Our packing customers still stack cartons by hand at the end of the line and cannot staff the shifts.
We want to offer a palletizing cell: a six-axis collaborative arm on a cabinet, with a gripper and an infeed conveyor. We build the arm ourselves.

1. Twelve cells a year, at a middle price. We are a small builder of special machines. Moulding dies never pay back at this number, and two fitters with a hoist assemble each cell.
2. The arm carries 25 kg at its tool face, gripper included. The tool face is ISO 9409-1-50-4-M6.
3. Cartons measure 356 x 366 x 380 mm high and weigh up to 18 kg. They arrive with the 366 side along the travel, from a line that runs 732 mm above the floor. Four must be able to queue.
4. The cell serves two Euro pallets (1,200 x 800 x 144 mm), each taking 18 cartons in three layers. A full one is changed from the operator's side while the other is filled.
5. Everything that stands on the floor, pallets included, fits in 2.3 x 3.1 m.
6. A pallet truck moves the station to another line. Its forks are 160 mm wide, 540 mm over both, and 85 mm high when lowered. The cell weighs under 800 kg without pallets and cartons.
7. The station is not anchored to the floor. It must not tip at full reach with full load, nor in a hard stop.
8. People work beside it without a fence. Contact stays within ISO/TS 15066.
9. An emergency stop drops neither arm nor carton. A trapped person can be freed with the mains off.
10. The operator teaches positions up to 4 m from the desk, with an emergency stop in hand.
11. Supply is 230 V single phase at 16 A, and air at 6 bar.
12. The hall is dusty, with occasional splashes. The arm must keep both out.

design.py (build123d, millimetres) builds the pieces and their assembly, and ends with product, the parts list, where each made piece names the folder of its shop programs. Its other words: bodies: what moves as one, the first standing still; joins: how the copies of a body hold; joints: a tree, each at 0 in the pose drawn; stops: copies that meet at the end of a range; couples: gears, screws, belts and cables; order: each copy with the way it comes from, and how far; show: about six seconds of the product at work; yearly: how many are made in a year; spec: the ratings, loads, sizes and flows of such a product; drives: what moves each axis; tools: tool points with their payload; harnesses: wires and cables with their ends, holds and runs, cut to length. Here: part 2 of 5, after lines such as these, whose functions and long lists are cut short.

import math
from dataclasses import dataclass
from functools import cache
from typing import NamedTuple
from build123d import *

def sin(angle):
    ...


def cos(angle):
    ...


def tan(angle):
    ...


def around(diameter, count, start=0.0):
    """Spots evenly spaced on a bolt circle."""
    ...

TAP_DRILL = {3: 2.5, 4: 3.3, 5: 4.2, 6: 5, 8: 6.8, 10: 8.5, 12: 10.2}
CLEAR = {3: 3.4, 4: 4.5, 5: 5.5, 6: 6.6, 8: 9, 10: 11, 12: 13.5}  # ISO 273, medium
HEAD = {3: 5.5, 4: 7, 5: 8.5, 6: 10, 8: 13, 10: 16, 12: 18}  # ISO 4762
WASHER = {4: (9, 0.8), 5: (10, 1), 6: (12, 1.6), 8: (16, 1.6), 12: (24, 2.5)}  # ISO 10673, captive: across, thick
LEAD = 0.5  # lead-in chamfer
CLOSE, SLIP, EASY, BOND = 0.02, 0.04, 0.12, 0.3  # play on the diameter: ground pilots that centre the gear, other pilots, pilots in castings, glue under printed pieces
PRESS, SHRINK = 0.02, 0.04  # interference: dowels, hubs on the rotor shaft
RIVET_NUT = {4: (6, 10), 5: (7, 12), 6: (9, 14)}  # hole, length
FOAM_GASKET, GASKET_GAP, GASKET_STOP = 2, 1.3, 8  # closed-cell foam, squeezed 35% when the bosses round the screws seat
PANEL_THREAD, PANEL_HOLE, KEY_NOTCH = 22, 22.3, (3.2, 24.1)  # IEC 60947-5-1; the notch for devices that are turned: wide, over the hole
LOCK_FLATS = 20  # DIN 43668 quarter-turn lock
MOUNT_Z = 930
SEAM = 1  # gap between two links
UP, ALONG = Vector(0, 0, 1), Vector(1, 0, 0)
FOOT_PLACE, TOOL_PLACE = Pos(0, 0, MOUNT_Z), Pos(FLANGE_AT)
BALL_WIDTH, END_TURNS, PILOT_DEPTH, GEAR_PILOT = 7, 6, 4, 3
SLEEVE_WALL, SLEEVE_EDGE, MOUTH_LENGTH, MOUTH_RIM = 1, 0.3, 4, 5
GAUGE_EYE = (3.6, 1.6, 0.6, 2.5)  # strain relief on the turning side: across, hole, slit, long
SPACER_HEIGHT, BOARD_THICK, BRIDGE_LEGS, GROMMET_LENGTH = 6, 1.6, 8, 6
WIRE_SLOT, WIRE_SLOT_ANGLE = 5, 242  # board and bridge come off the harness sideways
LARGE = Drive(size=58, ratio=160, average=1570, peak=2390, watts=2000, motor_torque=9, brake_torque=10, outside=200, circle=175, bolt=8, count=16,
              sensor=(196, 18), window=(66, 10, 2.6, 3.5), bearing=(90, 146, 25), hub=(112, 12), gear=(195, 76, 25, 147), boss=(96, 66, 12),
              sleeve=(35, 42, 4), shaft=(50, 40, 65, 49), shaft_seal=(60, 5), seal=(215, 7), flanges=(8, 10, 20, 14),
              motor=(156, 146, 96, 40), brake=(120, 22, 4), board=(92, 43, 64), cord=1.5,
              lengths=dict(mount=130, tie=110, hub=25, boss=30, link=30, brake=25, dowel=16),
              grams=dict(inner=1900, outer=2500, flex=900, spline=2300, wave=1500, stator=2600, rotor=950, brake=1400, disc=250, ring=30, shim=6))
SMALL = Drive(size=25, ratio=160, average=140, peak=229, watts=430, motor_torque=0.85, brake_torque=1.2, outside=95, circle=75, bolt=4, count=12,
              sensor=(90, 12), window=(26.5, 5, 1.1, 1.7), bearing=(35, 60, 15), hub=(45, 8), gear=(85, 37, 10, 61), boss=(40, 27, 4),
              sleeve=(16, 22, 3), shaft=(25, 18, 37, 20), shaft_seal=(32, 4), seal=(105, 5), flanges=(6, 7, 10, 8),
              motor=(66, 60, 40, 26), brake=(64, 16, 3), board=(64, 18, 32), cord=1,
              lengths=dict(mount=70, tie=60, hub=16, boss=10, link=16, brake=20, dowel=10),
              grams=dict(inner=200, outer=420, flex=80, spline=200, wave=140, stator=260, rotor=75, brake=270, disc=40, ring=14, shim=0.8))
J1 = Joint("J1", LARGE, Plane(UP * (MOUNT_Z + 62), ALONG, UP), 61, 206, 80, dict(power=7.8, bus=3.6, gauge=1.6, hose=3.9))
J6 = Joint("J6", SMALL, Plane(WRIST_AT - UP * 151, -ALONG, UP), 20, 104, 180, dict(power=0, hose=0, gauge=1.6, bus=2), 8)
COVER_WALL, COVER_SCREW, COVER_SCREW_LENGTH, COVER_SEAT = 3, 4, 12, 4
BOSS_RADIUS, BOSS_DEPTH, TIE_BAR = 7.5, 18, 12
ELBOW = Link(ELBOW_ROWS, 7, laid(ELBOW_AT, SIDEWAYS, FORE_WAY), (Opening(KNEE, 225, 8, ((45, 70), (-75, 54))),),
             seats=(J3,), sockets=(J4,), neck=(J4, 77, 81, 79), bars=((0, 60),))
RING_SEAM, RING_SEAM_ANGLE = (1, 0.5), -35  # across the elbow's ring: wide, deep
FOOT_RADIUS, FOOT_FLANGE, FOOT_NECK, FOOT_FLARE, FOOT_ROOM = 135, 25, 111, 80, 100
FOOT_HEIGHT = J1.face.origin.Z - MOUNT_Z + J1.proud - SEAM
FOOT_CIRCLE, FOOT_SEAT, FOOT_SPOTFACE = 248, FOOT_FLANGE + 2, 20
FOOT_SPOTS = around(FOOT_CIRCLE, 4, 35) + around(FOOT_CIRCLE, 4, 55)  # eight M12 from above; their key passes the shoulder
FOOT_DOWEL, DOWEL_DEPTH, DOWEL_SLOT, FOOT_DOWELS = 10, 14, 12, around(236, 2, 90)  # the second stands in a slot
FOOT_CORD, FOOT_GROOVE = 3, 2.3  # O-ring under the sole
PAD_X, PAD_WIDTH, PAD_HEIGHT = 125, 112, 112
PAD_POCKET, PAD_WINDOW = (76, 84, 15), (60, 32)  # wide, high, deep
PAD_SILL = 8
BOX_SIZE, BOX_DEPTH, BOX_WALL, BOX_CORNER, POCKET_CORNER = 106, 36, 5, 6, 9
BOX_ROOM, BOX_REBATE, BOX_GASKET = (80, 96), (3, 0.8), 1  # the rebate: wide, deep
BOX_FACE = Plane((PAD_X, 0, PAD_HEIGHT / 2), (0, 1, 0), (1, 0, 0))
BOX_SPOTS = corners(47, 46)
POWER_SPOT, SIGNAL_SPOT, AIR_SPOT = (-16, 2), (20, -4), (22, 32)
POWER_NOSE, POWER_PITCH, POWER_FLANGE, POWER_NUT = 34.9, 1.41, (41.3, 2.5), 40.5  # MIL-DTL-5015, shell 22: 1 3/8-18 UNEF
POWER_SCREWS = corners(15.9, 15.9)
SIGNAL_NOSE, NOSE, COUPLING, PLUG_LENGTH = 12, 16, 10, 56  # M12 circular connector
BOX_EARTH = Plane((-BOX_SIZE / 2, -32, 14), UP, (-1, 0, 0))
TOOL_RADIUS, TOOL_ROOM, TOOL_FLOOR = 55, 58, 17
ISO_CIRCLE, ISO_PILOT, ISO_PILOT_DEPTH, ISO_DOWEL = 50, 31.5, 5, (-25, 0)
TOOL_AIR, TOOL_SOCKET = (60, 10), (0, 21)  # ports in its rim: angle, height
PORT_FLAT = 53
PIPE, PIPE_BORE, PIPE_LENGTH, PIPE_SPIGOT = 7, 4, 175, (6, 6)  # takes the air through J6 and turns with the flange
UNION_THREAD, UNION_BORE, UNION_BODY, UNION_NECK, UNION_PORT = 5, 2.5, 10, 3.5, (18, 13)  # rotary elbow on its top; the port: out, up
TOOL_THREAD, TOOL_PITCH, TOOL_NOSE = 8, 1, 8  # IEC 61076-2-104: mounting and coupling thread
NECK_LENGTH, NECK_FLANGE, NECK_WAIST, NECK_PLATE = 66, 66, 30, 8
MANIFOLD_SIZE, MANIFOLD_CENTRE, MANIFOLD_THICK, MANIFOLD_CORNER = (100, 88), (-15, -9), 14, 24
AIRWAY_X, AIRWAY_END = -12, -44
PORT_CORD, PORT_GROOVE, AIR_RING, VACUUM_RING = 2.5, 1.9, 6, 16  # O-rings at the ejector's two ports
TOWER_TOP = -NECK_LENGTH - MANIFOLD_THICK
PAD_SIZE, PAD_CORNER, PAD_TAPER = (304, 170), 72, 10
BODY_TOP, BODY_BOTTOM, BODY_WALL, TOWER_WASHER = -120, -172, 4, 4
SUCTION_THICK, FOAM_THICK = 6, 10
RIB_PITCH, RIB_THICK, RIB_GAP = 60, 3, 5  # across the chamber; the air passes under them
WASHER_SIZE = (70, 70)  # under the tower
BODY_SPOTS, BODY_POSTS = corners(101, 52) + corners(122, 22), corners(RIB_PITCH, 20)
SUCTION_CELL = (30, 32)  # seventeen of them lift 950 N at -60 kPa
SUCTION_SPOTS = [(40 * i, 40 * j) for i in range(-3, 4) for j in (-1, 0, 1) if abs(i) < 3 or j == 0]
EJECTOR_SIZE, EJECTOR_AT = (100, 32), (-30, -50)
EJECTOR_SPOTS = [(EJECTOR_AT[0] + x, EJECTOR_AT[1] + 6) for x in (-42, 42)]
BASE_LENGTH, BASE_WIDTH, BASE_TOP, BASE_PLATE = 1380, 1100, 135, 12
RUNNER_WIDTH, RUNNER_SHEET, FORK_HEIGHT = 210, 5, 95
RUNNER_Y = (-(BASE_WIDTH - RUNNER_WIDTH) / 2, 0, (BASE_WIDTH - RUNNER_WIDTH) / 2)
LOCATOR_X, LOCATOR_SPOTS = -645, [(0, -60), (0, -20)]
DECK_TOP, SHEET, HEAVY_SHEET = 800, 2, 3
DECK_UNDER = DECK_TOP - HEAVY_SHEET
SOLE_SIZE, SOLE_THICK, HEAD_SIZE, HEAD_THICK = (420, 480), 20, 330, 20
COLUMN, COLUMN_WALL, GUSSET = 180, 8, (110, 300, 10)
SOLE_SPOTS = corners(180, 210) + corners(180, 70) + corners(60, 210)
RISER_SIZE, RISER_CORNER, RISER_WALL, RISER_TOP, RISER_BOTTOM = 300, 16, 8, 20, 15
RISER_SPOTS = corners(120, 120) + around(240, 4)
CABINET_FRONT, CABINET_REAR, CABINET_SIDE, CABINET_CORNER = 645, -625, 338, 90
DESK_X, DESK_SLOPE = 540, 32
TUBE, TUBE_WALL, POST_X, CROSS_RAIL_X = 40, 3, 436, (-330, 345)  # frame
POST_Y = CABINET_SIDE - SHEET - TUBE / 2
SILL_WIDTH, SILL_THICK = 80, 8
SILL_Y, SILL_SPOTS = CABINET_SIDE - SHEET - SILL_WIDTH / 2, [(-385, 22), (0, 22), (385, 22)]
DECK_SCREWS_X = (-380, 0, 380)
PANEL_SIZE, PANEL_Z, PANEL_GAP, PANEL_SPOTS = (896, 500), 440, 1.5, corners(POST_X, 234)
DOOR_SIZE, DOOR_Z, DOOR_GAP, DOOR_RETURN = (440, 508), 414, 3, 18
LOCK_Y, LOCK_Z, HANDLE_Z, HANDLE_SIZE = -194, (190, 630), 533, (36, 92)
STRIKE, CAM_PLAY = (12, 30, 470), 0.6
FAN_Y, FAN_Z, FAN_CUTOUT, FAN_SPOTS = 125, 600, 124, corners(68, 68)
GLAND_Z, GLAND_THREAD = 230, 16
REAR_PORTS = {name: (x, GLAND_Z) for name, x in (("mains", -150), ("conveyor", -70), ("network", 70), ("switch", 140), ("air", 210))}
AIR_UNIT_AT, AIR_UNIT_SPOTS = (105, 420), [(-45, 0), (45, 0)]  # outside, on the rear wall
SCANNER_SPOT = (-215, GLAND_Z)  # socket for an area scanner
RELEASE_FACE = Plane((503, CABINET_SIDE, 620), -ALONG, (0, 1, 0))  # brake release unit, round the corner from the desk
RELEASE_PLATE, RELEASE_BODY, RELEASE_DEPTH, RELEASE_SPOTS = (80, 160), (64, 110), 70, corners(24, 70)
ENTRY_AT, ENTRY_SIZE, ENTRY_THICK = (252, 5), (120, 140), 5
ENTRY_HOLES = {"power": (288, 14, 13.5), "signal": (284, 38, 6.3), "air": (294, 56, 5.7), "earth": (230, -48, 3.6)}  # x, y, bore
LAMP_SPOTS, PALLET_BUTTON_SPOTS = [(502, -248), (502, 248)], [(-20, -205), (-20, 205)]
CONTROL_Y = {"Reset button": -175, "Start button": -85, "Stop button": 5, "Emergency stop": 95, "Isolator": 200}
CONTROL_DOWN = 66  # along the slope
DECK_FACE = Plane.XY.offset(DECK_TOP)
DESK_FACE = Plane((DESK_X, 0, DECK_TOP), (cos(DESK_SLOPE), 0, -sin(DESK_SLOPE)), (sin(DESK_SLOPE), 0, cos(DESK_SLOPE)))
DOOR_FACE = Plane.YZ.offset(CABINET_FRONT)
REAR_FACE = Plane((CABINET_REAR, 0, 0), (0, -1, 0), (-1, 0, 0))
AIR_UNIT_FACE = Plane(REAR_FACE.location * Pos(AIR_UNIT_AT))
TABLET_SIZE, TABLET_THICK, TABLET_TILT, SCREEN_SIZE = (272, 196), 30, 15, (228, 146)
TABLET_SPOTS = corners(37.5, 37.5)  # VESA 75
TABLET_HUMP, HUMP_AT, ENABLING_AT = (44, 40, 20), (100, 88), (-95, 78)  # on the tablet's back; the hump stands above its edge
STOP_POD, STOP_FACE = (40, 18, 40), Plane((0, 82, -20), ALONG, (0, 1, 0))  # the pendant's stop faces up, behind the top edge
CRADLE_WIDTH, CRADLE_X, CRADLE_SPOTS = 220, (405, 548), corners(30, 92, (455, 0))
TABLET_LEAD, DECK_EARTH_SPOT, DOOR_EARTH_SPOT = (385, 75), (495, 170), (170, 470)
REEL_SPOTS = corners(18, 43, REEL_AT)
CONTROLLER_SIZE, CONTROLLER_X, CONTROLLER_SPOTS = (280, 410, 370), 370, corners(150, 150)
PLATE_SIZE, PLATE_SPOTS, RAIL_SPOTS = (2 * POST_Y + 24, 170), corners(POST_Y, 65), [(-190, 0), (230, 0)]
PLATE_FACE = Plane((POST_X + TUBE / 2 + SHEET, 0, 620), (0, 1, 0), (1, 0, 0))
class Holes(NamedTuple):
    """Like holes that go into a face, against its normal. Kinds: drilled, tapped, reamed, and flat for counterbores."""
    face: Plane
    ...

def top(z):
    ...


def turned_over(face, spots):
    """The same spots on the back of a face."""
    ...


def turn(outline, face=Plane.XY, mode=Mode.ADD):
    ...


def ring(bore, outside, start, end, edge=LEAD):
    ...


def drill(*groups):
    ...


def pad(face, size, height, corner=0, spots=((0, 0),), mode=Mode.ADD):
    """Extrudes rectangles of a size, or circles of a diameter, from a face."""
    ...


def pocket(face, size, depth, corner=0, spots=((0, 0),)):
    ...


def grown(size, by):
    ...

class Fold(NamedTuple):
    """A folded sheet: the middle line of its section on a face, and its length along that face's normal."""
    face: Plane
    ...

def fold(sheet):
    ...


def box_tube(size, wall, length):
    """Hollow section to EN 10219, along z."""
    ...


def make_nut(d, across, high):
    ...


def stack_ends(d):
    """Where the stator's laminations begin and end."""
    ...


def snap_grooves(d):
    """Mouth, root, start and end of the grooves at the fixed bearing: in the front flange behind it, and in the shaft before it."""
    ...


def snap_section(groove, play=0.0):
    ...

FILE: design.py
def rotor_shaft_seats(d):
    """Diameter, start and end of each step: wave generator, seal and bearing, rotor, its collar, spacer, bearing, brake and encoder.
    The wrist's small encoder ring has a step of its own, inside both of its tracks."""
    journal, collar = d.shaft[0], stack_ends(d)[1]
    steps = [d.z_shaft, d.z_flange - 1, d.z_front_ball + BALL_WIDTH, collar, collar + 3, d.z_rear_ball, d.z_brake, d.z_spacer + 4]
    sizes = [journal - 1 + SHRINK, journal + PRESS / 2, journal + 3 - SLIP, journal + 7, journal + 3, journal + PRESS / 2, journal - 1 + SHRINK]
    if d.shaft[3] < journal - 1:
        steps.insert(-1, d.z_spacer)
        sizes.append(d.shaft[3] - SLIP)
    return list(zip(sizes, steps, steps[1:]))


def rotor_shaft_outline(d, seats, stock=0):
    """Both journals have a tapered lead-in, and so has the brake's seat in the wrist; the front of the bore holds the seal that runs on the cable sleeve."""
    seal, floor = (d.sleeve[1] - stock) / 2, d.z_shaft + d.sleeve[2]
    outline = [(d.shaft[1] / 2, floor), (seal, floor, LEAD), (seal, d.z_shaft, 0.3)]
    for k, (size, start, end) in enumerate(seats):
        outline += [(size / 2, start, LEAD) if k in (0, 2, 3, 4) else (size / 2, start + (k == 1)),
                    (size / 2, end, LEAD if k < 7 else 0.3) if k in (2, 3, 4, len(seats) - 1) else (size / 2, end - {5: 1, 6: 3}.get(k, 0))]
    return outline + [(d.shaft[1] / 2, seats[-1][2], 0.3)]


def make_rotor_shaft(d):
    with BuildPart() as shaft:
        turn(rotor_shaft_outline(d, rotor_shaft_seats(d)))
        turn(snap_section(snap_grooves(d)[1]), mode=Mode.SUBTRACT)
    return shaft.part


def make_cable_sleeve(d):
    """A ground steel tube that turns with the output: it keeps the wires off the rotor shaft, and is the track of the inner seal."""
    with BuildPart() as sleeve:
        turn(ring(d.sleeve[0] - 2 * SLEEVE_WALL, d.sleeve[0], d.z_mouth, d.z_sleeve_end, SLEEVE_EDGE))
    return sleeve.part


def make_sleeve_mouth(d):
    """The sleeve stops on it, its slit eye grips the gauge lead, and the looms turn freely in its rounded bore."""
    bore = d.sleeve[0] - 2 * SLEEVE_WALL
    with BuildPart() as mouth:
        pad(Plane.XY, bore + 2 * MOUTH_RIM, MOUTH_LENGTH)
        pocket(top(MOUTH_LENGTH), bore, MOUTH_LENGTH)
        fillet(mouth.edges().group_by(Axis.Z)[0].sort_by(SortBy.RADIUS)[0], MOUTH_LENGTH - LEAD)
        across, hole, slit, length = GAUGE_EYE
        pad(top(MOUTH_LENGTH), across, -length, spots=[d.eye_spot])
        with BuildSketch(top(MOUTH_LENGTH)), Locations(d.eye_spot):
            Circle(hole / 2)
            Rectangle(across, slit, align=(Align.MIN, Align.CENTER))
        extrude(amount=-MOUTH_LENGTH, mode=Mode.SUBTRACT)
    return mouth.part


def make_board_spacer(d):
    with BuildPart() as spacer:
        with BuildSketch():
            Circle(d.board[0] / 2)
            Circle(d.board[0] / 2 - 2, mode=Mode.SUBTRACT)
            with Locations(*d.board_spots):
                Circle(3.5)
                Circle(CLEAR[3] / 2, mode=Mode.SUBTRACT)
        extrude(amount=SPACER_HEIGHT)
    return spacer.part


def make_joint_board(d):
    """Two processors read one encoder and one torque channel each; either can close the brake. It passes the bus on."""
    with BuildPart() as board:
        with BuildSketch():
            Circle(d.board[0] / 2)
            Circle(d.board[1] / 2, mode=Mode.SUBTRACT)
            with Locations(*d.board_spots):
                Circle(1.6, mode=Mode.SUBTRACT)
            with PolarLocations(d.board[0] / 2, 1, WIRE_SLOT_ANGLE):
                Rectangle(d.board[0], WIRE_SLOT, mode=Mode.SUBTRACT)
        extrude(amount=BOARD_THICK)
    return board.part


def make_cable_bridge(d):
    """Stands on the board and holds the grommet on the axis."""
    height = BRIDGE_LEGS + GROMMET_LENGTH
    with BuildPart() as bridge:
        pad(Plane.XY, 7, height, spots=d.board_spots)
        with BuildSketch(top(BRIDGE_LEGS)):
            Circle(d.sleeve[0] / 2 + 2.5)
            for angle in (45, 135):
                Rectangle(d.board[0] - 8, 4, rotation=angle)
            Circle(d.sleeve[0] / 2, mode=Mode.SUBTRACT)
            Rectangle(WIRE_SLOT, d.board[0], align=(Align.CENTER, Align.MAX), mode=Mode.SUBTRACT)
        extrude(amount=GROMMET_LENGTH)
        drill(Holes(top(height), d.board_spots, CLEAR[3], height))
    return bridge.part


# ================================================================ Links and covers
def halved(rows):
    """The rows with one more between each two, on a smooth curve."""
    before, after = (tuple(3 * a - 3 * b + c for a, b, c in zip(*three)) for three in (rows[:3], rows[:-4:-1]))
    longer, fine = [before, *rows, after], [rows[0]]
    for k in range(len(rows) - 1):
        fine += [tuple((9 * (b + c) - a - d) / 16 for a, b, c, d in zip(*longer[k:k + 4])), rows[k + 1]]
    return fine


def oval(throat, back, half, fullness):
    """One section of a link, in four quarters."""
    middle, out, up, points = (throat + back) / 2, (back - throat) / 2, UP * half, []
    for angle in range(0, 361, 18):
        swell = (abs(cos(angle)) ** fullness + abs(sin(angle)) ** fullness) ** (-1 / fullness) if cos(angle) > 0 else 1
        points.append(middle + (out * cos(angle) + up * sin(angle)) * swell)
    ways = [way * math.radians(18) for way in (up, -out, -up, out, up)]
    return Wire([Edge.make_spline(points[5 * k:5 * k + 6], ways[k:k + 2], parameters=list(range(6)), scale=False) for k in range(4)])


@cache
def skin(link, wall=0):
    """A link's outer body, or with a wall the room inside it."""
    rows, sections = halved(link.rows), []
    for k, row in enumerate(rows):
        throat, back = Vector(row[:2]), Vector(row[2:4])
        inward = [(Vector(rows[k + 1][i:i + 2]) - Vector(rows[k - 1][i:i + 2])).cross(-UP) if 0 < k < len(rows) - 1 else back - throat for i in (0, 2)]
        sections.append(oval(throat + inward[0].normalized() * wall, back - inward[1].normalized() * wall, row[4] - wall, row[5]))
    return Solid.make_loft(sections)


def seat_outline(joint):
    """The bore that houses a cartridge: mouth, pilot, and the way through for the motor."""
    d = joint.drive
    floor, end = d.z_seat - PILOT_DEPTH, d.z_seat + d.flanges[2]
    return [(joint.mouth / 2, joint.proud), (joint.mouth / 2, floor), (d.gear[0] / 2, floor), (d.gear[0] / 2, d.z_seat),
            (d.motor[0] / 2 + 0.5, d.z_seat), (d.motor[0] / 2 + 0.5, end)]


def socket_outline(joint):
    """The bore that takes an output: seal seat, skirt, pilot, and the way through for the wires."""
    d = joint.drive
    mouth, skirt, way = joint.proud - SEAM, d.outside / 2 + 1, (d.circle - HEAD[d.bolt]) / 2 - 5
    return [(d.seal[0] / 2, mouth), (d.seal[0] / 2, mouth - d.seal[1]), (skirt, mouth - d.seal[1]), (skirt, PILOT_DEPTH),
            (d.sensor[0] / 2, PILOT_DEPTH), (d.sensor[0] / 2, 0), (way, 0), (way, -d.flanges[3])]


def bore_out(outline, face):
    """Cuts a stepped bore, with a lead-in at its mouth and at each step."""
    (mouth, start), (_, end) = outline[0], outline[-1]
    steps = [(r, z) if k % 2 else (r, z, LEAD) for k, (r, z) in enumerate(outline)]
    inward = math.copysign(LEAD, end - start)
    turn([(0, start), (mouth + LEAD, start), (mouth, start + inward), *steps[1:], (0, end)], face, Mode.SUBTRACT)


def back_face_radius(d):
    """The flange's inner face is cut flat this far, for the screws' washers."""
    return (d.circle + WASHER[d.bolt][0]) / 2 + 0.5


def seat_holes(joint, face):
    d = joint.drive
    return [Holes(*turned_over(face.offset(d.z_seat), d.mount_spots), d.bolt, d.flanges[2], "tapped"),
            Holes(*turned_over(face.offset(d.z_seat), [d.dowel_spot]), d.bolt + PRESS, d.flanges[2], "reamed")]


def lead_notch(joint, face):
    """The motor leads pass the seat here."""
    d = joint.drive
    return Holes(*turned_over(face.offset(d.z_seat), [(d.motor[0] / 2 + 2, 0)]), 8, d.flanges[2], "flat")


def socket_holes(joint, face):
    d = joint.drive
    return [Holes(face, d.link_spots, CLEAR[d.bolt], d.flanges[3]), Holes(face, [d.dowel_spot], d.bolt + PRESS, d.flanges[3], "reamed")]


def opening_holes(opening):
    return Holes(opening.face, opening.spots, COVER_SCREW, COVER_SCREW_LENGTH - COVER_SEAT + 2, "tapped", True)


def earth_holes(link):
    return [Holes(link.at(joint), [spot], 4, joint.drive.flanges[3], "tapped") for joint in link.sockets[:1] for spot in link.earthed]


def link_holes(link):
    return ([holes for joint in link.seats for holes in seat_holes(joint, link.at(joint))]
            + [holes for joint in link.sockets for holes in socket_holes(joint, link.at(joint))]
            + [opening_holes(o) for o in link.openings] + earth_holes(link))


def bulkhead(link, face, reach):
    """The metal from a flange's inner face out to the link's end. It stops at reach toward the throat, so that the other leg stays open."""
    throat = Vector(0, math.copysign(1, link.rows[0][1] - face.origin.Y), 0) if abs(face.z_dir.X) > 0.5 else ALONG
    return Solid.make_cylinder(1.5 * reach, 150, Plane(face.origin - throat * reach / 2, -throat, face.z_dir))


@cache
def link_room(link):
    """The hollow of a link as cast."""
    with BuildPart() as room:
        add(skin(link, link.wall))
        for joint in link.seats:
            face = link.at(joint).offset(joint.drive.z_seat + joint.drive.flanges[2])
            add(bulkhead(link, -face, joint.mouth / 2 + 10), mode=Mode.SUBTRACT)
        for joint in link.sockets:
            face = link.at(joint).offset(-joint.drive.flanges[3] - 2)
            add(bulkhead(link, face, max(joint.drive.outside / 2 + 12, 80)), mode=Mode.SUBTRACT)
        for opening in link.openings:
            pocket(opening.face.offset(3), 2 * BOSS_RADIUS, BOSS_DEPTH + 3, spots=opening.spots)
        if link.bars:
            half = max(row[4] for row in link.rows)
            pocket(top(half), TIE_BAR, 2 * half, spots=link.bars)
    return room.part


def neck_end(link):
    """The end face of a link's neck; its normal points into the link."""
    joint = link.neck[0]
    return link.at(joint).offset(joint.proud) if joint in link.seats else -link.at(joint).offset(joint.proud - SEAM)


def neck_length(link):
    return neck_end(link).origin.Y - link.rows[-1][1]


def make_link(link):
    with BuildPart() as casting:
        add(skin(link))
        if link.neck:
            pad(Plane.ZX.offset(link.rows[-1][1]), 2 * link.neck[1], neck_length(link))
        add(link_room(link), mode=Mode.SUBTRACT)
        for opening in link.openings:
            split(bisect_by=opening.face, keep=Keep.BOTTOM)
        for joint in link.seats:
            bore_out(seat_outline(joint), link.at(joint))
            drill(lead_notch(joint, link.at(joint)))
        for joint in link.sockets:
            bore_out(socket_outline(joint), link.at(joint))
            pocket(link.at(joint).offset(-joint.drive.flanges[3]), 2 * back_face_radius(joint.drive), 6)
        drill(*link_holes(link))
    return casting.part


def make_cover(link, opening):
    with BuildPart() as room:
        add(skin(link, COVER_WALL))
        pad(opening.face, 2 * BOSS_RADIUS, 120, spots=opening.spots, mode=Mode.SUBTRACT)
    with BuildPart() as cover:
        add(skin(link))
        split(bisect_by=opening.face.offset(GASKET_GAP), keep=Keep.TOP)
        add(room.part, mode=Mode.SUBTRACT)
        pad(opening.face, GASKET_STOP, FOAM_GASKET, spots=opening.spots)
        pad(opening.face.offset(COVER_SEAT), HEAD[COVER_SCREW] + 1, 120, spots=opening.spots, mode=Mode.SUBTRACT)
        drill(Holes(opening.face.offset(COVER_SEAT), opening.spots, CLEAR[COVER_SCREW], COVER_SEAT))
    return cover.part


def make_gasket(link, opening):
    outer, inner = (opening.face.to_local_coords(section(skin(link, wall), opening.face, mode=Mode.PRIVATE)) for wall in (0, link.wall))
    with BuildPart() as gasket:
        with BuildSketch():
            add(outer)
            add(inner, mode=Mode.SUBTRACT)
            with Locations(*opening.spots):
                Circle(BOSS_RADIUS - 1)
                Circle(GASKET_STOP / 2, mode=Mode.SUBTRACT)
        extrude(amount=FOAM_GASKET)
    return gasket.part


def make_ring(link):
    """A green bumper ring, bonded on a link's neck."""
    _, neck, first, last = link.neck
    bore, length = neck + BOND / 2, neck_length(link)
    with BuildPart() as band:
        turn([(bore, 0, LEAD), (last, 0, LEAD), (first, length, LEAD), (bore, length, LEAD)])
        if link is ELBOW:
            flank = Plane(((first + last) / 2, 0, length / 2), (0, 1, 0), (length, 0, last - first))
            pocket(Plane(Rot(0, 0, RING_SEAM_ANGLE) * flank.offset(1).location), (RING_SEAM[0], 2 * length), 1 + RING_SEAM[1])
    return band.part


# ================================================================ Foot
FOOT_SOCKET = top(J1.face.origin.Z - MOUNT_Z)
FOOT_CEILING = FOOT_SOCKET.origin.Z - LARGE.flanges[3]


def foot_body(stock=0):
    """The foot's outside, with draft from its sole upward; stock lies on the faces that are cut."""
    with BuildPart() as body:
        with BuildSketch(Plane.XZ):
            with BuildLine():
                flare = RadiusArc((FOOT_RADIUS - 5, FOOT_FLANGE + 6), (FOOT_NECK + 1, FOOT_FLARE), 85)
                Polyline(flare @ 1, (FOOT_NECK, FOOT_HEIGHT + stock), (0, FOOT_HEIGHT + stock), (0, -stock), (FOOT_RADIUS + stock * tan(2), -stock),
                         (FOOT_RADIUS - 1, FOOT_FLANGE + 2), flare @ 0)
            make_face()
        revolve(axis=Axis.Z)
        for z, lean in ((-stock, 0), (PAD_HEIGHT, 2.5)):  # pad for the connector box
            with BuildSketch(top(z)):
                Rectangle(FOOT_RADIUS + 1 - lean, PAD_WIDTH - 2 * lean, align=(Align.MIN, Align.CENTER))
        loft()
    return body.part


def foot_holes():
    return [*socket_holes(J1, FOOT_SOCKET), Holes(top(FOOT_FLARE), FOOT_SPOTS, FOOT_SPOTFACE, FOOT_FLARE - FOOT_SEAT, "flat"),
            Holes(top(FOOT_SEAT), FOOT_SPOTS, CLEAR[12], FOOT_SEAT),
            Holes(*turned_over(Plane.XY, FOOT_DOWELS[:1]), FOOT_DOWEL + PRESS, DOWEL_DEPTH, "reamed", True), Holes(BOX_FACE, BOX_SPOTS, 4, 11, "tapped", True)]


def foot_pockets():
    """Size, depth and centre of the room behind the connector box and of the way on into the foot."""
    return [(size, depth, (0, PAD_SILL + (size[1] - PAD_HEIGHT) / 2)) for size, depth in ((PAD_POCKET[:2], PAD_POCKET[2]), (PAD_WINDOW, 34))]


def make_foot():
    with BuildPart() as foot:
        add(foot_body())
        split(bisect_by=BOX_FACE, keep=Keep.BOTTOM)
        pocket(top(FOOT_CEILING), 2 * FOOT_ROOM, FOOT_CEILING)
        pocket(top(FOOT_GROOVE), 2 * (FOOT_ROOM + FOOT_CORD), FOOT_GROOVE)
        bore_out(socket_outline(J1), FOOT_SOCKET)
        for size, depth, centre in foot_pockets():
            pocket(BOX_FACE, size, depth, POCKET_CORNER, [centre])
        with BuildSketch(), Locations(FOOT_DOWELS[1]):
            SlotOverall(DOWEL_SLOT, FOOT_DOWEL + PRESS, rotation=90)
        extrude(amount=DOWEL_DEPTH, mode=Mode.SUBTRACT)
        drill(*foot_holes())
    return foot.part


def connector_box_holes():
    lid = top(BOX_DEPTH)
    return [Holes(lid, BOX_SPOTS, CLEAR[4], BOX_DEPTH), Holes(lid, [POWER_SPOT], POWER_NOSE + 0.6, BOX_WALL),
            Holes(lid, plan([Pos(POWER_SPOT)], POWER_SCREWS), 3, BOX_WALL, "tapped"),
            Holes(lid, [SIGNAL_SPOT, AIR_SPOT], GLAND_THREAD + 0.2, BOX_WALL), Holes(BOX_EARTH, [(0, 0)], 4, 8.5, "tapped", True)]


def make_connector_box():
    with BuildPart() as box:
        pad(Plane.XY, (BOX_SIZE, BOX_SIZE), BOX_DEPTH, BOX_CORNER)
        pocket(top(BOX_DEPTH - BOX_WALL), BOX_ROOM, BOX_DEPTH, POCKET_CORNER)
        pocket(top(BOX_REBATE[1]), grown(BOX_ROOM, BOX_REBATE[0]), BOX_REBATE[1], POCKET_CORNER + BOX_REBATE[0])
        drill(*connector_box_holes())
    return box.part


def make_box_gasket():
    wide = BOX_REBATE[0] - 0.2
    with BuildPart() as gasket:
        pad(Plane.XY, grown(BOX_ROOM, wide), BOX_GASKET, POCKET_CORNER + wide)
        pocket(top(BOX_GASKET), BOX_ROOM, BOX_GASKET, POCKET_CORNER)
    return gasket.part


@cache
def make_bulkhead_part(thread, collar, inside, outside, bore=0, nose=0):
    """A socket, gland or air union that goes through a wall: threaded stem below z = 0, hexagon and nose above."""
    nose = nose or collar - 2
    with BuildPart() as part:
        turn([(bore / 2, -inside), (thread / 2, -inside, 0.3), (thread / 2, 3), (nose / 2, 3), (nose / 2, outside, 1), (bore / 2, outside)])
        with BuildSketch():
            RegularPolygon(collar / 2, 6, major_radius=False)
            Circle(thread / 2, mode=Mode.SUBTRACT)
        extrude(amount=3)
    return part.part


def make_power_socket():
    across, thick = POWER_FLANGE
    with BuildPart() as socket:
        turn([(0, -9), (POWER_NOSE / 2, -9, LEAD), (POWER_NOSE / 2, NOSE, 1), (0, NOSE)])
        pad(Plane.XY, (across, across), thick, 4)
        drill(Holes(top(thick), POWER_SCREWS, 3.2, thick))
    return socket.part


def make_tool_socket():
    with BuildPart() as socket:
        add(make_bulkhead_part(TOOL_THREAD, 11, 6, TOOL_NOSE, nose=10.6))
        pocket(top(TOOL_NOSE), TOOL_THREAD, 5)
        pad(top(TOOL_NOSE - 5), 5.4, 4.5)  # the insert with the contacts
    return socket.part


def air_pipe_outline():
    spigot, long = (PIPE_SPIGOT[0] - SLIP) / 2, PIPE_SPIGOT[1]
    return [(PIPE_BORE / 2, -long), (spigot, -long, 0.3), (spigot, 0), (PIPE / 2, 0), (PIPE / 2, PIPE_LENGTH, 0.3), (PIPE_BORE / 2, PIPE_LENGTH)]


def air_pipe_holes():
    return [Holes(top(PIPE_LENGTH), [(0, 0)], UNION_THREAD, 6, "tapped", True)]


def make_air_pipe():
    with BuildPart() as pipe:
        turn(air_pipe_outline())
        drill(*air_pipe_holes())
    return pipe.part


def make_union_spindle():
    """It runs in the body on a ball bearing and a lip seal, which are left undrawn"""
    with BuildPart() as spindle:
        add(make_nut(UNION_THREAD, 8, UNION_NECK - LEAD))
        turn(ring(UNION_BORE, UNION_THREAD, -4, UNION_PORT[1] - 3, 0.3))
        turn(ring(UNION_BORE + 1, UNION_THREAD + 2, UNION_NECK + 1, UNION_NECK + 3.5, 0.2))
    return spindle.part


def make_union_body():
    (out, up), play = UNION_PORT, 0.1
    with BuildPart() as body:
        turn([(0, UNION_NECK), (UNION_BODY / 2, UNION_NECK, LEAD), (UNION_BODY / 2, up + UNION_BODY / 2, LEAD), (0, up + UNION_BODY / 2)])
        pad(Plane.YZ, UNION_BODY - 2, out, spots=[(0, up)])
        pad(Plane.XY, UNION_THREAD + play, up + UNION_BORE / 2 + LEAD, mode=Mode.SUBTRACT)
        pad(top(UNION_NECK + 1 - play / 2), UNION_THREAD + 2 + play, 2.5 + play, mode=Mode.SUBTRACT)
        pocket(Plane.YZ.offset(out), UNION_BORE, out, spots=[(0, up)])
    return body.part


@cache
def make_plug(across, nose, length=PLUG_LENGTH):
    with BuildPart() as plug:
        turn([(0, COUPLING), (nose / 2, COUPLING), (nose / 2, 0), (across / 2, 0, LEAD), (across / 2, 0.35 * length, LEAD), (0.42 * across, 0.35 * length),
              (0.42 * across, 0.8 * length), (0.32 * across, length), (0, length)])
    return plug.part


# ================================================================ Tool flange and gripper
TOOL_SOCKET_FACE = Plane(TOOL_PLACE.inverse() * J6.face.location)
TOOL_HEIGHT = TOOL_SOCKET_FACE.origin.Z + J6.proud - SEAM


def port_face(angle, height):
    return Plane((PORT_FLAT * cos(angle), PORT_FLAT * sin(angle), height), UP, (cos(angle), sin(angle), 0))

def tool_flange_outline():
    socket = [(r, z + TOOL_SOCKET_FACE.origin.Z) + ((LEAD,) if k % 2 == 0 else ()) for k, (r, z) in enumerate(socket_outline(J6)[:-1])]
    return [(0, ISO_PILOT_DEPTH), (ISO_PILOT / 2, ISO_PILOT_DEPTH), (ISO_PILOT / 2, 0, LEAD), (TOOL_RADIUS, 0, 2), (TOOL_RADIUS, TOOL_HEIGHT, LEAD),
            *socket, (TOOL_ROOM / 2, TOOL_FLOOR), (0, TOOL_FLOOR)]


def tool_flange_holes():
    heads = TOOL_SOCKET_FACE.origin.Z - SMALL.flanges[3]
    air, socket = port_face(*TOOL_AIR), port_face(*TOOL_SOCKET)
    return [Holes(*turned_over(TOOL_SOCKET_FACE.offset(-TOOL_SOCKET_FACE.origin.Z), SMALL.link_spots), WASHER[4][0] + 0.5, heads, "flat"),
            Holes(*turned_over(Plane.XY, around(ISO_CIRCLE, 4, 45)), 6, 10, "tapped", True), Holes(*turned_over(Plane.XY, [ISO_DOWEL]), 6 - PRESS, 7, "reamed", True),
            socket_holes(J6, TOOL_SOCKET_FACE)[0], Holes(TOOL_SOCKET_FACE, [SMALL.dowel_spot], 4 + PRESS, 7, "reamed", True),
            Holes(top(TOOL_FLOOR), [(0, 0)], PIPE_SPIGOT[0], PIPE_SPIGOT[1] + 1, "reamed", True),  # air pipe
            *(Holes(face.offset(2), [(0, 0)], 14, 2, "flat") for face in (air, socket)),
            Holes(air, [(0, 0)], 4.5, PORT_FLAT - 1, blind=True), Holes(air, [(0, 0)], 8, 7, "tapped", True),
            Holes(socket, [(0, 0)], 6, PORT_FLAT - TOOL_ROOM / 2 + 1), Holes(socket, [(0, 0)], TOOL_THREAD, 7.5, "tapped", True, TOOL_PITCH)]


def make_tool_flange():
    with BuildPart() as flange:
        turn(tool_flange_outline())
        drill(*tool_flange_holes())
    return flange.part


def gripper_neck_outline():
    pilot, rim, waist = (ISO_PILOT - SLIP) / 2, NECK_FLANGE / 2, NECK_WAIST / 2
    return [(0, -NECK_LENGTH), (rim, -NECK_LENGTH, LEAD), (rim, NECK_PLATE - NECK_LENGTH), (waist, NECK_PLATE - NECK_LENGTH), (waist, -NECK_PLATE),
            (rim, -NECK_PLATE), (rim, 0, LEAD), (pilot, 0), (pilot, ISO_PILOT_DEPTH - 1, LEAD), (0, ISO_PILOT_DEPTH - 1)]


def gripper_neck_holes():
    sole = top(-NECK_LENGTH)
    return [Holes(Plane.XY, around(ISO_CIRCLE, 4, 45), CLEAR[6], NECK_PLATE), Holes(Plane.XY, [ISO_DOWEL], 6 + PRESS, NECK_PLATE, "reamed"),
            Holes(*turned_over(sole, around(ISO_CIRCLE, 4, 45)), HEAD[6] + 1, NECK_PLATE),  # the driver passes here
            Holes(*turned_over(sole, around(ISO_CIRCLE, 4)), 6, NECK_PLATE, "tapped")]


def make_gripper_neck():
    with BuildPart() as neck:
        turn(gripper_neck_outline())
        drill(*gripper_neck_holes())
    return neck.part


MANIFOLD_INLET = Plane((AIRWAY_X, MANIFOLD_CENTRE[1] + MANIFOLD_SIZE[1] / 2, MANIFOLD_THICK / 2), ALONG, (0, 1, 0))


def manifold_holes():
    return [Holes(top(MANIFOLD_THICK), around(ISO_CIRCLE, 4), CLEAR[6], MANIFOLD_THICK),
            Holes(*turned_over(Plane.XY, [(AIRWAY_X, AIRWAY_END)]), AIR_RING + 2 * PORT_CORD, PORT_GROOVE, "flat"),
            Holes(*turned_over(Plane.XY, [(AIRWAY_X, AIRWAY_END)]), 5, MANIFOLD_THICK / 2, blind=True),
            Holes(MANIFOLD_INLET, [(0, 0)], TAP_DRILL[8], MANIFOLD_INLET.origin.Y - AIRWAY_END + 3, blind=True),
            Holes(MANIFOLD_INLET, [(0, 0)], 8, 8, "tapped", True)]


def make_manifold():
    """Leads the air from its inlet down into the ejector."""
    with BuildPart() as manifold:
        pad(Plane.XY, MANIFOLD_SIZE, MANIFOLD_THICK, MANIFOLD_CORNER, [MANIFOLD_CENTRE])
        drill(*manifold_holes())
    return manifold.part


def make_gripper_body():
    """The vacuum chamber, open below, with a ribbed tower that hangs it from the neck. Four posts prop its roof on the suction plate,
    and three ribs hold its long walls apart; the middle one leaves the tower washer's way free."""
    def hull(wall):
        with BuildPart() as solid:
            for z, inset in ((BODY_BOTTOM + GASKET_GAP, PAD_TAPER), (BODY_BOTTOM + 20, 0), (BODY_TOP - wall, 0)):
                with BuildSketch(top(z)):
                    RectangleRounded(*grown(PAD_SIZE, -inset - wall), PAD_CORNER - inset - wall)
            loft(ruled=True)
            fillet(solid.edges().group_by(Axis.Z)[-1], 12 - wall)
        return solid.part

    with BuildPart() as chamber:
        add(hull(BODY_WALL))
        with BuildSketch(top(BODY_BOTTOM + RIB_GAP)):
            with GridLocations(RIB_PITCH, 0, 3, 1):
                Rectangle(RIB_THICK, PAD_SIZE[1])
            Rectangle(*grown(WASHER_SIZE, 1), mode=Mode.SUBTRACT)
        extrude(amount=BODY_TOP - BODY_BOTTOM, mode=Mode.SUBTRACT)
    with BuildPart() as body:
        add(hull(0))
        add(chamber.part, mode=Mode.SUBTRACT)
        pad(top(BODY_TOP), NECK_FLANGE, TOWER_TOP - BODY_TOP)
        with BuildSketch(Plane.XZ.offset(-22), Plane.XZ.offset(14)):
            Polygon((-100, BODY_TOP), (100, BODY_TOP), (30, TOWER_TOP - 4), (-30, TOWER_TOP - 4), align=None)
        extrude(amount=8)
        pocket(top(TOWER_TOP), 36, TOWER_TOP - BODY_TOP)
        pad(top(BODY_BOTTOM + GASKET_GAP), 14, BODY_TOP - BODY_BOTTOM - BODY_WALL, spots=BODY_SPOTS + BODY_POSTS)
        pad(top(BODY_BOTTOM), GASKET_STOP, FOAM_GASKET, spots=BODY_SPOTS + BODY_POSTS)
        pocket(top(BODY_TOP), VACUUM_RING + 2 * PORT_CORD, PORT_GROOVE, spots=[EJECTOR_AT])
        drill(Holes(top(BODY_TOP), BODY_SPOTS, CLEAR[4], BODY_TOP - BODY_BOTTOM), Holes(top(BODY_TOP), BODY_SPOTS, HEAD[4] + 1, 2.5),
              Holes(top(TOWER_TOP), around(ISO_CIRCLE, 4), CLEAR[6], TOWER_TOP - BODY_TOP + BODY_WALL),
              Holes(top(BODY_TOP), EJECTOR_SPOTS, CLEAR[4], BODY_WALL), Holes(top(BODY_TOP), [EJECTOR_AT], 14, BODY_WALL))
    return body.part


def make_tower_washer():
    """Spreads the tower screws' load over the nylon."""
    with BuildPart() as washer:
        pad(Plane.XY, WASHER_SIZE, TOWER_WASHER, 20)
        drill(Holes(top(TOWER_WASHER), [(0, 0)], 30, TOWER_WASHER), Holes(top(TOWER_WASHER), around(ISO_CIRCLE, 4), CLEAR[6], TOWER_WASHER))
    return washer.part


def make_suction_gasket():
    """Seals the chamber's rim, and each screw by a lobe."""
    with BuildPart() as gasket:
        pad(Plane.XY, grown(PAD_SIZE, -PAD_TAPER), FOAM_GASKET, PAD_CORNER - PAD_TAPER)
        pocket(top(FOAM_GASKET), grown(PAD_SIZE, -PAD_TAPER - 8), FOAM_GASKET, PAD_CORNER - PAD_TAPER - 8)
        pad(Plane.XY, 28, FOAM_GASKET, spots=BODY_SPOTS)
        pocket(top(FOAM_GASKET), GASKET_STOP, FOAM_GASKET, spots=BODY_SPOTS)
    return gasket.part


def suction_plate_holes():
    return [Holes(top(SUCTION_THICK), BODY_SPOTS, 4, SUCTION_THICK, "tapped"), Holes(top(SUCTION_THICK), SUCTION_SPOTS, 1.5, SUCTION_THICK)]


def make_suction_plate():
    """Its calibrated holes limit the leak where the carton leaves a cell open."""
    with BuildPart() as plate:
        pad(Plane.XY, grown(PAD_SIZE, -PAD_TAPER), SUCTION_THICK, PAD_CORNER - PAD_TAPER)
        drill(*suction_plate_holes())
    return plate.part


def make_foam_pad():
    with BuildPart() as foam:
        pad(Plane.XY, grown(PAD_SIZE, -PAD_TAPER - 1), FOAM_THICK, PAD_CORNER - PAD_TAPER - 1)
        pocket(top(FOAM_THICK), SUCTION_CELL, FOAM_THICK, 6, SUCTION_SPOTS)
    return foam.part


EJECTOR_HOLES = [Holes(*turned_over(top(BODY_TOP), EJECTOR_SPOTS), 4, 10, "tapped")]


def make_ejector():
    with BuildPart() as ejector:
        pad(top(BODY_TOP), EJECTOR_SIZE, TOWER_TOP - BODY_TOP, 6, [EJECTOR_AT])
        chamfer(ejector.edges().group_by(Axis.Z)[-1], 2)
        pocket(Plane.XZ.offset(EJECTOR_SIZE[1] / 2 - EJECTOR_AT[1]), (3, 22), 1.5, spots=[(EJECTOR_AT[0] - 8 * k, BODY_TOP + 19) for k in range(5)])  # silencer
        drill(*EJECTOR_HOLES, Holes(top(TOWER_TOP), [(AIRWAY_X, AIRWAY_END)], 5, 12), Holes(*turned_over(top(BODY_TOP), [EJECTOR_AT]), 14, 12))
    return ejector.part


# ================================================================ Fork base
BASE_UNDER = BASE_TOP - BASE_PLATE
RUNNER_LENGTH = BASE_LENGTH - 2 * RUNNER_SHEET
SILL_PLACES = [Rot(0, 0, angle) * Pos(0, -SILL_Y, BASE_TOP) for angle in (0, 180)]
LOCATOR_PLACES = [Pos(LOCATOR_X, 0, BASE_TOP) * Rot(0, 0, angle) * Pos(0, BASE_WIDTH / 2, 0) for angle in (0, 180)]
CONTROLLER_PLACE = Pos(CONTROLLER_X, 0, BASE_TOP)


def channel(wide, high, thick):
    """The middle line of a U that is open toward +y."""
    half = (wide - thick) / 2
    return [(-half, high), (-half, thick / 2), (half, thick / 2), (half, high)]


def plan(places, spots):
    """Where the spots of placed pieces fall, seen from above."""
    return [tuple((place * Pos(spot)).position)[:2] for place in places for spot in spots]


def base_plate_holes():
    face = top(BASE_PLATE)
    return [Holes(face, SOLE_SPOTS, 12, BASE_PLATE, "tapped"), Holes(face, plan([CONTROLLER_PLACE], CONTROLLER_SPOTS), 6, BASE_PLATE, "tapped"),
            Holes(face, plan(SILL_PLACES, SILL_SPOTS) + plan(LOCATOR_PLACES, LOCATOR_SPOTS), 8, BASE_PLATE, "tapped")]


def make_base_plate():
    with BuildPart() as plate:
        pad(Plane.XY, (BASE_LENGTH, BASE_WIDTH), BASE_PLATE, 2)
        drill(*base_plate_holes())
    return plate.part


RUNNER = Fold(Plane.YZ.offset(-RUNNER_LENGTH / 2), channel(RUNNER_WIDTH, BASE_UNDER, RUNNER_SHEET), RUNNER_LENGTH, RUNNER_SHEET, 6)


def make_runner():
    with BuildPart() as runner:
        fold(RUNNER)
        pocket(top(RUNNER_SHEET), 10, RUNNER_SHEET, spots=[(-600, 0), (600, 0)])  # vents
    return runner.part


def make_base_end():
    """Closes the three runners and frames the two fork openings."""
    opening = RUNNER_Y[2] - RUNNER_WIDTH
    with BuildPart() as end:
        pad(Plane.XY, (BASE_WIDTH, BASE_UNDER), RUNNER_SHEET, spots=[(0, BASE_UNDER / 2)])
        pocket(top(RUNNER_SHEET), (opening, 2 * FORK_HEIGHT), RUNNER_SHEET, 4, [(y / 2, 0) for y in RUNNER_Y[::2]])
    return end.part


def make_pallet_locator():
    """The pallet is pushed against it."""
    with BuildPart() as locator:
        pad(Plane.XY, (88, 230), SILL_THICK, 8, [(0, 35)])
        drill(Holes(top(SILL_THICK), LOCATOR_SPOTS, CLEAR[8], SILL_THICK))
    return locator.part


# ================================================================ Pedestal and riser
COLUMN_LENGTH = DECK_UNDER - HEAD_THICK - SOLE_THICK - BASE_TOP
RISER_LENGTH = MOUNT_Z - RISER_TOP - RISER_BOTTOM - DECK_UNDER


def make_pedestal_sole():
    with BuildPart() as sole:
        pad(Plane.XY, SOLE_SIZE, SOLE_THICK, 15)
        drill(*pedestal_sole_holes())
    return sole.part


def pedestal_sole_holes():
    return [Holes(top(SOLE_THICK), SOLE_SPOTS, CLEAR[12], SOLE_THICK)]


def make_pedestal_column():
    with BuildPart() as column:
        box_tube((COLUMN, COLUMN), COLUMN_WALL, COLUMN_LENGTH)
    return column.part


def make_gusset():
    wide, high, thick = GUSSET
    with BuildPart() as gusset:
        with BuildSketch():
            Polygon((12, 0), (wide, 0), (wide, 15), (15, high), (0, high), (0, 12), align=None)
        extrude(amount=thick)
    return gusset.part


def pedestal_head_holes():
    return [Holes(top(HEAD_THICK), RISER_SPOTS, CLEAR[12], HEAD_THICK)]


def make_pedestal_head():
    with BuildPart() as head:
        pad(Plane.XY, (HEAD_SIZE, HEAD_SIZE), HEAD_THICK, 15)
        pocket(top(HEAD_THICK), 100, HEAD_THICK)
        drill(*pedestal_head_holes())
    return head.part


def riser_bottom_holes():
    return [Holes(*turned_over(Plane.XY, RISER_SPOTS), 12, RISER_BOTTOM, "tapped")]


def make_riser_bottom():
    with BuildPart() as plate:
        pad(Plane.XY, (RISER_SIZE, RISER_SIZE), RISER_BOTTOM, RISER_CORNER)
        pocket(top(RISER_BOTTOM), 160, RISER_BOTTOM)
        drill(*riser_bottom_holes())
    return plate.part


def make_riser_tube():
    with BuildPart() as tube:
        box_tube((RISER_SIZE, RISER_SIZE), RISER_WALL, RISER_LENGTH)
    return tube.part


def riser_top_holes():
    face = top(RISER_TOP)
    return [Holes(face, FOOT_SPOTS, 12, RISER_TOP, "tapped"), Holes(face, FOOT_DOWELS, FOOT_DOWEL - PRESS, DOWEL_DEPTH, "reamed", True)]


def make_riser_top():
    with BuildPart() as plate:
        pad(Plane.XY, (RISER_SIZE, RISER_SIZE), RISER_TOP, RISER_CORNER)
        drill(*riser_top_holes())
    return plate.part


# ================================================================ Cabinet
POST_LENGTH = DECK_UNDER - TUBE - SILL_THICK - BASE_TOP
FRAME_LENGTH, CROSS_LENGTH = 2 * POST_X + TUBE, 2 * POST_Y - TUBE
POST_Z = BASE_TOP + SILL_THICK


def make_sill():
    with BuildPart() as sill:
        pad(Plane.XY, (FRAME_LENGTH + 20, SILL_WIDTH), SILL_THICK, 2)
        drill(Holes(top(SILL_THICK), SILL_SPOTS, CLEAR[8], SILL_THICK))
    return sill.part


def post_holes():
    """All four posts are alike: drilled for the rivet nuts of a side panel on both sides, and of the electrical plate in front."""
    panel = [(0, PANEL_Z + z - POST_Z) for _, z in PANEL_SPOTS[:2]]
    plate = [(0, PLATE_FACE.origin.Z + z - POST_Z) for _, z in PLATE_SPOTS[:2]]
    sides = [(Plane.XZ.offset(TUBE / 2), panel), turned_over(Plane.XZ.offset(-TUBE / 2), panel), (Plane.YZ.offset(TUBE / 2), plate)]
    return [Holes(*side, RIVET_NUT[5][0], TUBE_WALL) for side in sides]


def make_post():
    with BuildPart() as post:
        box_tube((TUBE, TUBE), TUBE_WALL, POST_LENGTH)
        drill(*post_holes())
    return post.part


def top_rail_holes():
    return [Holes(Plane.YZ.offset(TUBE / 2), [(0, FRAME_LENGTH / 2 + x) for x in DECK_SCREWS_X], RIVET_NUT[5][0], TUBE_WALL)]


def make_top_rail():
    with BuildPart() as rail:
        box_tube((TUBE, TUBE), TUBE_WALL, FRAME_LENGTH)
        drill(*top_rail_holes())
    return rail.part


def make_cross_rail():
    with BuildPart() as rail:
        box_tube((TUBE, TUBE), TUBE_WALL, CROSS_LENGTH)
    return rail.part


def skin_fold(side):
    front, rear, y = CABINET_FRONT - SHEET / 2, CABINET_REAR + SHEET / 2, side * (CABINET_SIDE - SHEET / 2)
    return Fold(top(BASE_TOP), [(front, 0), (front, y), (rear, y), (rear, 0)], DECK_UNDER - BASE_TOP, SHEET, CABINET_CORNER - SHEET)


def under_desk(x):
    return DECK_TOP - HEAVY_SHEET / cos(DESK_SLOPE) - (x - DESK_X) * tan(DESK_SLOPE) - 0.2


def fan_face(side):
    return Plane(REAR_FACE.location * Pos(-side * FAN_Y, FAN_Z))


def make_cabinet_skin(side):
    """Half of the cabinet's wall; side is -1 for the one at -y."""
    centre = Vector(CABINET_FRONT - CABINET_CORNER, side * (CABINET_SIDE - CABINET_CORNER))
    with BuildPart() as wall:
        fold(skin_fold(side))
        # The top edge follows the desk down, and stays square to the sheet round the corner.
        with BuildSketch(Plane.XZ):
            Polygon((DESK_X - 10, under_desk(DESK_X - 10)), (centre.X, under_desk(centre.X)), (centre.X, DECK_TOP + 10), align=None)
        extrude(amount=CABINET_SIDE + 5, both=True, mode=Mode.SUBTRACT)
        for angle in range(0, 91, 15):
            way = Vector(cos(angle), side * sin(angle))
            with BuildSketch(Plane(centre + way * CABINET_CORNER + UP * under_desk(centre.X + CABINET_CORNER * way.X), way, way.cross(UP))):
                Rectangle(10, 100, align=(Align.CENTER, Align.MIN))
        loft(mode=Mode.SUBTRACT)
        pad(top(under_desk(CABINET_FRONT)), (10, 2 * abs(centre.Y)), 100, spots=[(CABINET_FRONT, 0)], mode=Mode.SUBTRACT)
        pocket(DOOR_FACE, grown(DOOR_SIZE, DOOR_GAP), SHEET, 3, [(0, DOOR_Z)])
        pad(Plane.XZ, grown(PANEL_SIZE, PANEL_GAP), -side * CABINET_SIDE, 6, [(0, PANEL_Z)], Mode.SUBTRACT)
        pocket(fan_face(side), (FAN_CUTOUT, FAN_CUTOUT), SHEET, 4)
        pocket(REAR_FACE, GLAND_THREAD + 0.3, SHEET, spots=[spot for spot in (*REAR_PORTS.values(), SCANNER_SPOT) if side * spot[0] < 0])
        if side < 0:
            drill(Holes(AIR_UNIT_FACE, AIR_UNIT_SPOTS, RIVET_NUT[4][0], SHEET))
        else:
            pocket(RELEASE_FACE, grown(RELEASE_BODY, LEAD), SHEET, 4)
            drill(Holes(RELEASE_FACE, RELEASE_SPOTS, RIVET_NUT[4][0], SHEET))
        drill(Holes(fan_face(side), FAN_SPOTS, RIVET_NUT[4][0], SHEET))
    return wall.part


def make_side_panel():
    with BuildPart() as panel:
        pad(Plane.XY, PANEL_SIZE, SHEET, 5)
        drill(Holes(top(SHEET), PANEL_SPOTS, CLEAR[5], SHEET))
    return panel.part


DECK_MIDDLE = DECK_TOP - HEAVY_SHEET / 2
DECK_BEND = DESK_X - HEAVY_SHEET / 2 * tan(DESK_SLOPE / 2)
DESK_LENGTH = (CABINET_FRONT - DESK_X) / cos(DESK_SLOPE) + 2
DECK = Fold(Plane.XZ.offset(-CABINET_SIDE), [(CABINET_REAR, DECK_MIDDLE), (DECK_BEND, DECK_MIDDLE),
                                             tuple(DESK_FACE.from_local_coords((DESK_LENGTH, 0, -HEAVY_SHEET / 2)))[::2]], 2 * CABINET_SIDE, HEAVY_SHEET, 3)
NOTCH_SIZE, NOTCH_X = (2 * (KEY_NOTCH[1] - PANEL_HOLE), KEY_NOTCH[0]), -PANEL_HOLE / 2
KEY_SIZE = grown(NOTCH_SIZE, -0.15)
DECK_SPOTS = [(x, y) for x in DECK_SCREWS_X for y in (-POST_Y, POST_Y)]


def make_deck():
    inset, reach = CABINET_SIDE - CABINET_CORNER, CABINET_CORNER / cos(DESK_SLOPE)
    with BuildPart() as deck:
        fold(DECK)
        for face, end, way, long in ((DESK_FACE, DESK_LENGTH, 1, reach), (DECK_FACE, CABINET_REAR, -1, CABINET_CORNER)):  # round corners
            with BuildSketch(face):
                with Locations((end, -CABINET_SIDE), (end, CABINET_SIDE)):
                    Rectangle(2 * long, 2 * CABINET_CORNER)
                with Locations((end - way * long, -inset), (end - way * long, inset)):
                    Ellipse(long, CABINET_CORNER, mode=Mode.SUBTRACT)
            extrude(amount=-HEAVY_SHEET, mode=Mode.SUBTRACT)
        pocket(DECK_FACE, (RISER_SIZE + 2, RISER_SIZE + 2), HEAVY_SHEET, 2)
        pocket(DECK_FACE, grown(ENTRY_SIZE, -10), HEAVY_SHEET, 6, [ENTRY_AT])
        drill(Holes(DECK_FACE, DECK_SPOTS + CRADLE_SPOTS + REEL_SPOTS, CLEAR[5], HEAVY_SHEET),
              Holes(DECK_FACE, LAMP_SPOTS + PALLET_BUTTON_SPOTS, PANEL_HOLE, HEAVY_SHEET), Holes(DECK_FACE, [TABLET_LEAD], GLAND_THREAD + 0.3, HEAVY_SHEET),
              Holes(DESK_FACE, [(CONTROL_DOWN, y) for y in CONTROL_Y.values()], PANEL_HOLE, HEAVY_SHEET))
        pocket(DESK_FACE, NOTCH_SIZE, HEAVY_SHEET, spots=[(CONTROL_DOWN + NOTCH_X, CONTROL_Y[name]) for name in ("Emergency stop", "Isolator")])
    return deck.part


def make_cable_entry():
    """Grips the arm's cables in tight holes; it is peeled off and renewed with them."""
    with BuildPart() as entry:
        pad(Plane.XY, ENTRY_SIZE, ENTRY_THICK, 8, [ENTRY_AT])
        drill(*(Holes(top(ENTRY_THICK), [(x, y)], bore, ENTRY_THICK) for x, y, bore in ENTRY_HOLES.values()))
    return entry.part


DOOR = Fold(Plane((CABINET_FRONT, DOOR_SIZE[0] / 2, DOOR_Z), UP, (0, -1, 0)), channel(DOOR_SIZE[1], DOOR_RETURN, SHEET), DOOR_SIZE[0], SHEET, 2)


def make_door():
    with BuildPart() as door:
        fold(DOOR)
        pocket(DOOR_FACE, grown(HANDLE_SIZE, -3.8), SHEET, 2, [(LOCK_Y, HANDLE_Z)])
        for z in LOCK_Z:
            with BuildSketch(DOOR_FACE), Locations((LOCK_Y, z)):
                Circle(PANEL_HOLE / 2)
                Rectangle(LOCK_FLATS + 0.2, 2 * PANEL_HOLE, mode=Mode.INTERSECT)
            extrude(amount=-SHEET, mode=Mode.SUBTRACT)
    return door.part


def make_strike_bar():
    """The door shuts against its front, the cams catch behind it."""
    with BuildPart() as bar:
        pad(Plane.XY, STRIKE[:2], STRIKE[2])
    return bar.part


def make_door_handle():
    with BuildPart() as handle:
        pad(Plane.XY, HANDLE_SIZE, 2, 4)
        pad(Plane.XY, grown(HANDLE_SIZE, -4), -16, 2)
        pocket(top(2), grown(HANDLE_SIZE, -6), 16, 2)
    return handle.part


def make_hinge_frame_leaf():
    with BuildPart() as leaf:
        with BuildSketch():
            Circle(5)
            Polygon((0, 2), (-16, 2), (-16, 18), (6, 18), (6, 36), (2, 36), (2, 22), (-20, 22), (-20, -2), (0, -2), align=None)
        extrude(amount=30, dir=-UP)
        pad(Plane.XY, 5, 25)
    return leaf.part


def make_hinge_door_leaf():
    with BuildPart() as leaf:
        pad(Plane.XY, 10, 30)
        pad(Plane.XY, (4, 28), 30, spots=[(4, -12)])
        pocket(top(26), 5.1, 26)
    return leaf.part


CAM_DEPTH, CAM_SQUARE = SHEET + STRIKE[0] + CAM_PLAY, 8


def make_lock_housing():
    with BuildPart() as housing:
        turn([(6, 0.1 - CAM_DEPTH), (PANEL_THREAD / 2, 0.1 - CAM_DEPTH, LEAD), (PANEL_THREAD / 2, 0), (14, 0), (14, 5, 2), (8, 5), (8, 0), (6, 0)])
        pocket(Plane.XY, (2, PANEL_THREAD), CAM_DEPTH, spots=around(LOCK_FLATS + 2, 2))
    return housing.part


LOCK_HOLES = [Holes(*turned_over(top(0.2 - CAM_DEPTH - HEAVY_SHEET), [(0, 0)]), 6, 12, "tapped")]


def make_lock_spindle():
    with BuildPart() as spindle:
        turn([(0, -CAM_DEPTH), (5.95, -CAM_DEPTH), (5.95, 0), (7.9, 0), (7.9, 5, LEAD), (0, 5)])
        pad(top(-CAM_DEPTH), (CAM_SQUARE, CAM_SQUARE), 0.2 - HEAVY_SHEET, 1.5)
        pocket(top(5), (2, 16), 3)
        drill(*LOCK_HOLES)
    return spindle.part


def make_lock_cam():
    with BuildPart() as cam:
        pad(Plane.XY, (48, 20), HEAVY_SHEET, 8, [(-14, 0)])
        pocket(top(HEAVY_SHEET), (CAM_SQUARE + 0.2, CAM_SQUARE + 0.2), HEAVY_SHEET, 1)
    return cam.part


# ================================================================ Desk and electrics
def make_panel_device(head, stem):
    """A 22 mm device: the outline of what shows above the panel, and its length below."""
    with BuildPart() as device:
        turn([(0, -stem), (PANEL_THREAD / 2, -stem, 1), (PANEL_THREAD / 2, 0), *head])
    return device.part


def make_push_button():
    return make_panel_device([(15, 0), (15, 10, 1.5), (12, 10), (12, 13, 1), (0, 13)], 40)


def make_pallet_button():
    return make_panel_device([(22, 0), (22, 12, 2), (10, 12), (10, 16), (21, 16), (21, 30, 6), (0, 30)], 40)


def make_emergency_stop():
    with BuildPart() as stop:
        add(make_panel_device([(15, 0), (15, 16, 1), (11, 16), (11, 28), (20, 32), (20, 44, 4), (0, 46)], 44))
        pad(Plane.XY, KEY_SIZE, -4.5, spots=[(NOTCH_X, 0)])
    return stop.part


def make_stop_collar():
    with BuildPart() as collar:
        turn([(PANEL_HOLE / 2, 0), (32, 0), (30, 20, 1), (26, 20), (24, 2), (PANEL_HOLE / 2, 2)])
        pocket(top(2), NOTCH_SIZE, 2, spots=[(NOTCH_X, 0)])
    return collar.part


def make_isolator():
    with BuildPart() as isolator:
        add(make_panel_device([(26, 0), (25, 14, 2), (0, 14)], 26))
        pad(top(14), (14, 56), 18, 5)
    return isolator.part


def make_isolator_plate():
    with BuildPart() as plate:
        pad(Plane.XY, (64, 64), 6, 6)
        pocket(top(6), PANEL_HOLE, 6)
    return plate.part


def make_isolator_block():
    with BuildPart() as block:
        pad(Plane.XY, (46, 50), -55, 3)
        pad(Plane.XY, KEY_SIZE, 2.5, spots=[(NOTCH_X, 0)])  # takes the switching torque
        pocket(top(3), PANEL_THREAD, 23)
    return block.part


def make_lamp_base():
    return make_panel_device([(26, 0), (26, 16, 1.5), (0, 16)], 24)


def make_lamp_dome():
    with BuildPart() as dome:
        turn([(0, 16), (23, 16), (18, 30), (16, 60), (0, 60)])
        fillet(dome.edges().group_by(Axis.Z)[-1], 8)
    return dome.part


TABLET_HOLES = [Holes(*turned_over(Plane.XY, TABLET_SPOTS), 4, 10, "tapped")]


def make_tablet():
    with BuildPart() as tablet:
        pad(Plane.XY, TABLET_SIZE, TABLET_THICK, 14)
        fillet(tablet.edges().group_by(Axis.Z)[-1], 4)
        pocket(top(TABLET_THICK), SCREEN_SIZE, 1)
        pad(top(8), TABLET_HUMP[:2], -8 - TABLET_HUMP[2], 12, [HUMP_AT])
        pad(Plane.XY, STOP_POD[:2], -STOP_POD[2], 4, [(0, STOP_FACE.origin.Y - STOP_POD[1] / 2)])
        drill(*TABLET_HOLES)
    return tablet.part


def make_pendant_stop():
    """A blow on it drives the pendant down into its cradle."""
    with BuildPart() as stop:
        turn([(0, 0), (8, 0), (8, 8), (14.5, 10), (14.5, 21, 3), (0, 22)], STOP_FACE)
    return stop.part


def make_enabling_switch():
    """Three positions: the arm is jogged only while it is held half down."""
    with BuildPart() as switch:
        pad(Plane.XY, (50, 18), -10, 8, [ENABLING_AT])
        fillet(switch.edges().group_by(Axis.Z)[0], 3)
    return switch.part


def make_screen():
    with BuildPart() as screen:
        pad(top(TABLET_THICK - 1), grown(SCREEN_SIZE, -1.2), 1)
    return screen.part
